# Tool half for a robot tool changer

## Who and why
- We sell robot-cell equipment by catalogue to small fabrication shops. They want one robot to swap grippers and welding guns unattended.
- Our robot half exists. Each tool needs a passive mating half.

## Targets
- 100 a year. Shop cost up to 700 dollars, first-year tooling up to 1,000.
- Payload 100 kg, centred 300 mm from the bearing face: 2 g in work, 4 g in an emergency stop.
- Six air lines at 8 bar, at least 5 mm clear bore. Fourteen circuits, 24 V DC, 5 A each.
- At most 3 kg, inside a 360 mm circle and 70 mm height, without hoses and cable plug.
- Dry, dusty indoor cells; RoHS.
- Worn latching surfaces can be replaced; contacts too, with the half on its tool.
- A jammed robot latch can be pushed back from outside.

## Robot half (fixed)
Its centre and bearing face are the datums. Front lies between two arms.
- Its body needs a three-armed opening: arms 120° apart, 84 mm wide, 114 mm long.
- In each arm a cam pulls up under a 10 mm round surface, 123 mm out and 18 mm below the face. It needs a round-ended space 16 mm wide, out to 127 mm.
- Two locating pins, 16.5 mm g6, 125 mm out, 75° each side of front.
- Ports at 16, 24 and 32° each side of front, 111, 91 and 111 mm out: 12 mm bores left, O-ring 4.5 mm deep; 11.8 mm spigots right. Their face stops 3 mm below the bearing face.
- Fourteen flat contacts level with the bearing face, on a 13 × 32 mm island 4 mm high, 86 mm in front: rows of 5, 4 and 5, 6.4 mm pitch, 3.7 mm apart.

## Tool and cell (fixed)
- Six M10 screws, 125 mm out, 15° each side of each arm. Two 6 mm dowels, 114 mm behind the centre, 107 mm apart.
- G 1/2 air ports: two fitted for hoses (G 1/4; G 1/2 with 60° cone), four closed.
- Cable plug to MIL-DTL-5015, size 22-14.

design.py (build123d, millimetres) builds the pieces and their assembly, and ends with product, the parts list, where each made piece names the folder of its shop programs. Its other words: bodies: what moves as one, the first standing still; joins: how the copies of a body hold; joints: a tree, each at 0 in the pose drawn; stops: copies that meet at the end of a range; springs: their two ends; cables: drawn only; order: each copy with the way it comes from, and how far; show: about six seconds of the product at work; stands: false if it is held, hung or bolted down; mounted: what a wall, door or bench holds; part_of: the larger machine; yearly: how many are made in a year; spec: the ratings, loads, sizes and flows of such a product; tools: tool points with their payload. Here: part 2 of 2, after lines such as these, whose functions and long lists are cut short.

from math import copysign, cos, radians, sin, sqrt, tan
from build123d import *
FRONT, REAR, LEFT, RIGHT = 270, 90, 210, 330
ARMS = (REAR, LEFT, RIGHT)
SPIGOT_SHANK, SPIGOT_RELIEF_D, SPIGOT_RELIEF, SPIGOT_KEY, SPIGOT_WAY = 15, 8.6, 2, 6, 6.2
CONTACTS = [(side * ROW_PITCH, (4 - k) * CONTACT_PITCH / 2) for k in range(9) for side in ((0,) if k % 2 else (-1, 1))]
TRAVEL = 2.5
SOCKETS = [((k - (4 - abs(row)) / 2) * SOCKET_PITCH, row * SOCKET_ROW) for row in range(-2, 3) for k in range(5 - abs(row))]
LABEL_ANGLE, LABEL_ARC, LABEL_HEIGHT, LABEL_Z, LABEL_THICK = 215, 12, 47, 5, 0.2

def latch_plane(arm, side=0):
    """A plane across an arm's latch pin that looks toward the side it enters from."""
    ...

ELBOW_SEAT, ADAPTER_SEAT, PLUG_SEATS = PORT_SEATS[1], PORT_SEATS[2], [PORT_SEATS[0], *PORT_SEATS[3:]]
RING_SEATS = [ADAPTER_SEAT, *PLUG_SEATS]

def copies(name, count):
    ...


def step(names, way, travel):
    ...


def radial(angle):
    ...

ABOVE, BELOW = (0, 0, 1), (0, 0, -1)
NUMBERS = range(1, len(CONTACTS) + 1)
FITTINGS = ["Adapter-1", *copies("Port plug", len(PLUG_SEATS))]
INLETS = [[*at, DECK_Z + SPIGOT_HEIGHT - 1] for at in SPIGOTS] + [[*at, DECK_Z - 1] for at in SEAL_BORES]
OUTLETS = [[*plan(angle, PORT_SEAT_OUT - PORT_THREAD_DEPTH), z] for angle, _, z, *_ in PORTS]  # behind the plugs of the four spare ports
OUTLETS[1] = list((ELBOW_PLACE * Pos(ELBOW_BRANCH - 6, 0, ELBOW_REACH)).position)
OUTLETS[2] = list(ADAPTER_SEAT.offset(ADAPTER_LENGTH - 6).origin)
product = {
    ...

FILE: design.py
    "order": [
        {"put": ["Frame-1"]},
        *[step(f"Latch pin-{k}", latch_plane(arm).z_dir, 75) for k, arm in enumerate(ARMS, 1)],
        step(copies("Keeper pin", 3), ABOVE, 30),
        step(copies("Locating bush", 2), ABOVE, 15),
        *[step(f"Release plug-{k}", radial(arm), 20) for k, arm in enumerate(ARMS, 1)],
        step(copies("Bore seal", 3) + copies("Spigot seal", 3), ABOVE, 20),
        step(copies("Spigot", 3), ABOVE, 20),
        # The elbow goes first, while it has room to swing and a spanner reaches it; one key drives the other five fittings
        step("Elbow-1", ELBOW_SEAT.z_dir, 25),
        *[{"group": f"fitting {k}", "steps": [{"put": [name]}, step(f"Sealing ring-{k}", -seat.z_dir, 20)]}
          for k, (name, seat) in enumerate(zip(FITTINGS, RING_SEATS), 1)],
        *[step(f"@fitting {k}", seat.z_dir, 25) for k, seat in enumerate(RING_SEATS, 1)],
        # The empty sleeves are pressed in by their collars, and the board is soldered to their tails
        {"group": "board", "steps": [{"put": ["Contact board-1"]}, step("Board header-1", BELOW, 10)]},
        {"group": "contacts", "steps": [{"put": ["Contact block-1"]}, step(copies("Contact sleeve", len(CONTACTS)), ABOVE, 35),
                                        step("@board", BELOW, 10), step(copies("Block spacer", 2), ABOVE, 30),
                                        step("Block gasket-1", ABOVE, 30)]},
        step("@contacts", BELOW, 65),
        *[{"group": f"block fixing {k}", "steps": [{"put": [f"Block screw-{k}"]}, step(f"Block washer-{k}", ABOVE, 20)]} for k in (1, 2)],
        *[step(f"@block fixing {k}", BELOW, 50) for k in (1, 2)],
        # Receptacle, wires and plug are made up and tested on the bench. The plug goes ahead of the receptacle,
        # nose first through the gasket and the wire bore, and is then pushed home from below
        step("Receptacle gasket-1", radial(FRONT), 30),
        step(["Receptacle shell-1", "Receptacle insert-1", *copies("Receptacle socket", len(SOCKETS))], radial(FRONT), 30),
        step(copies("Receptacle screw", 4), radial(FRONT), 35),
        step("Harness plug-1", BELOW, 30),
        step("Cover gasket-1", BELOW, 10),
        step("Wire cover-1", BELOW, 10),
        step(copies("Cover screw", 2), BELOW, 15),
        *[step([f"Contact barrel-{k}", f"Contact spring-{k}", f"Contact plunger-{k}"], ABOVE, 25) for k in NUMBERS],
        step("Label-1", radial(LABEL_ANGLE + LABEL_ARC / 2), 10),
    ],
    "tools": [{"on": "Frame-1", "at": [0, 0, 0], "payload_kg": 100}],
    "show": [{"move": {f"contact {k}": depth for k in NUMBERS}, "seconds": 1.5} for depth in (2, 0, TRAVEL, 0)],
    "stands": False,  # in use it is bolted to the tool
    "mounted": ["Frame-1"],
    "spec": {
        "grams": 2600,
        "mates": [["Frame-1", "PCD 250"], ["Frame-1", "G1/2"]],  # three pairs of holes on that circle, no two opposite
        "volts": 24,
        # The payload, 300 off the face, and 8 bar in all six ports ask 4200 N of one pin at 2 g, and 8000 N in a stop at 4 g
        "loads": [{"on": name, "newtons": 8000, "way": list(ABOVE), "at": list(latch_plane(arm).origin)}
                  for name, arm in zip(copies("Latch pin", 3), ARMS)],
        "flows": [{"of": "air", "bar": 8, "in": inlet, "out": outlet, "bore": SPIGOT_KEY} for inlet, outlet in zip(INLETS, OUTLETS)],
    },
}
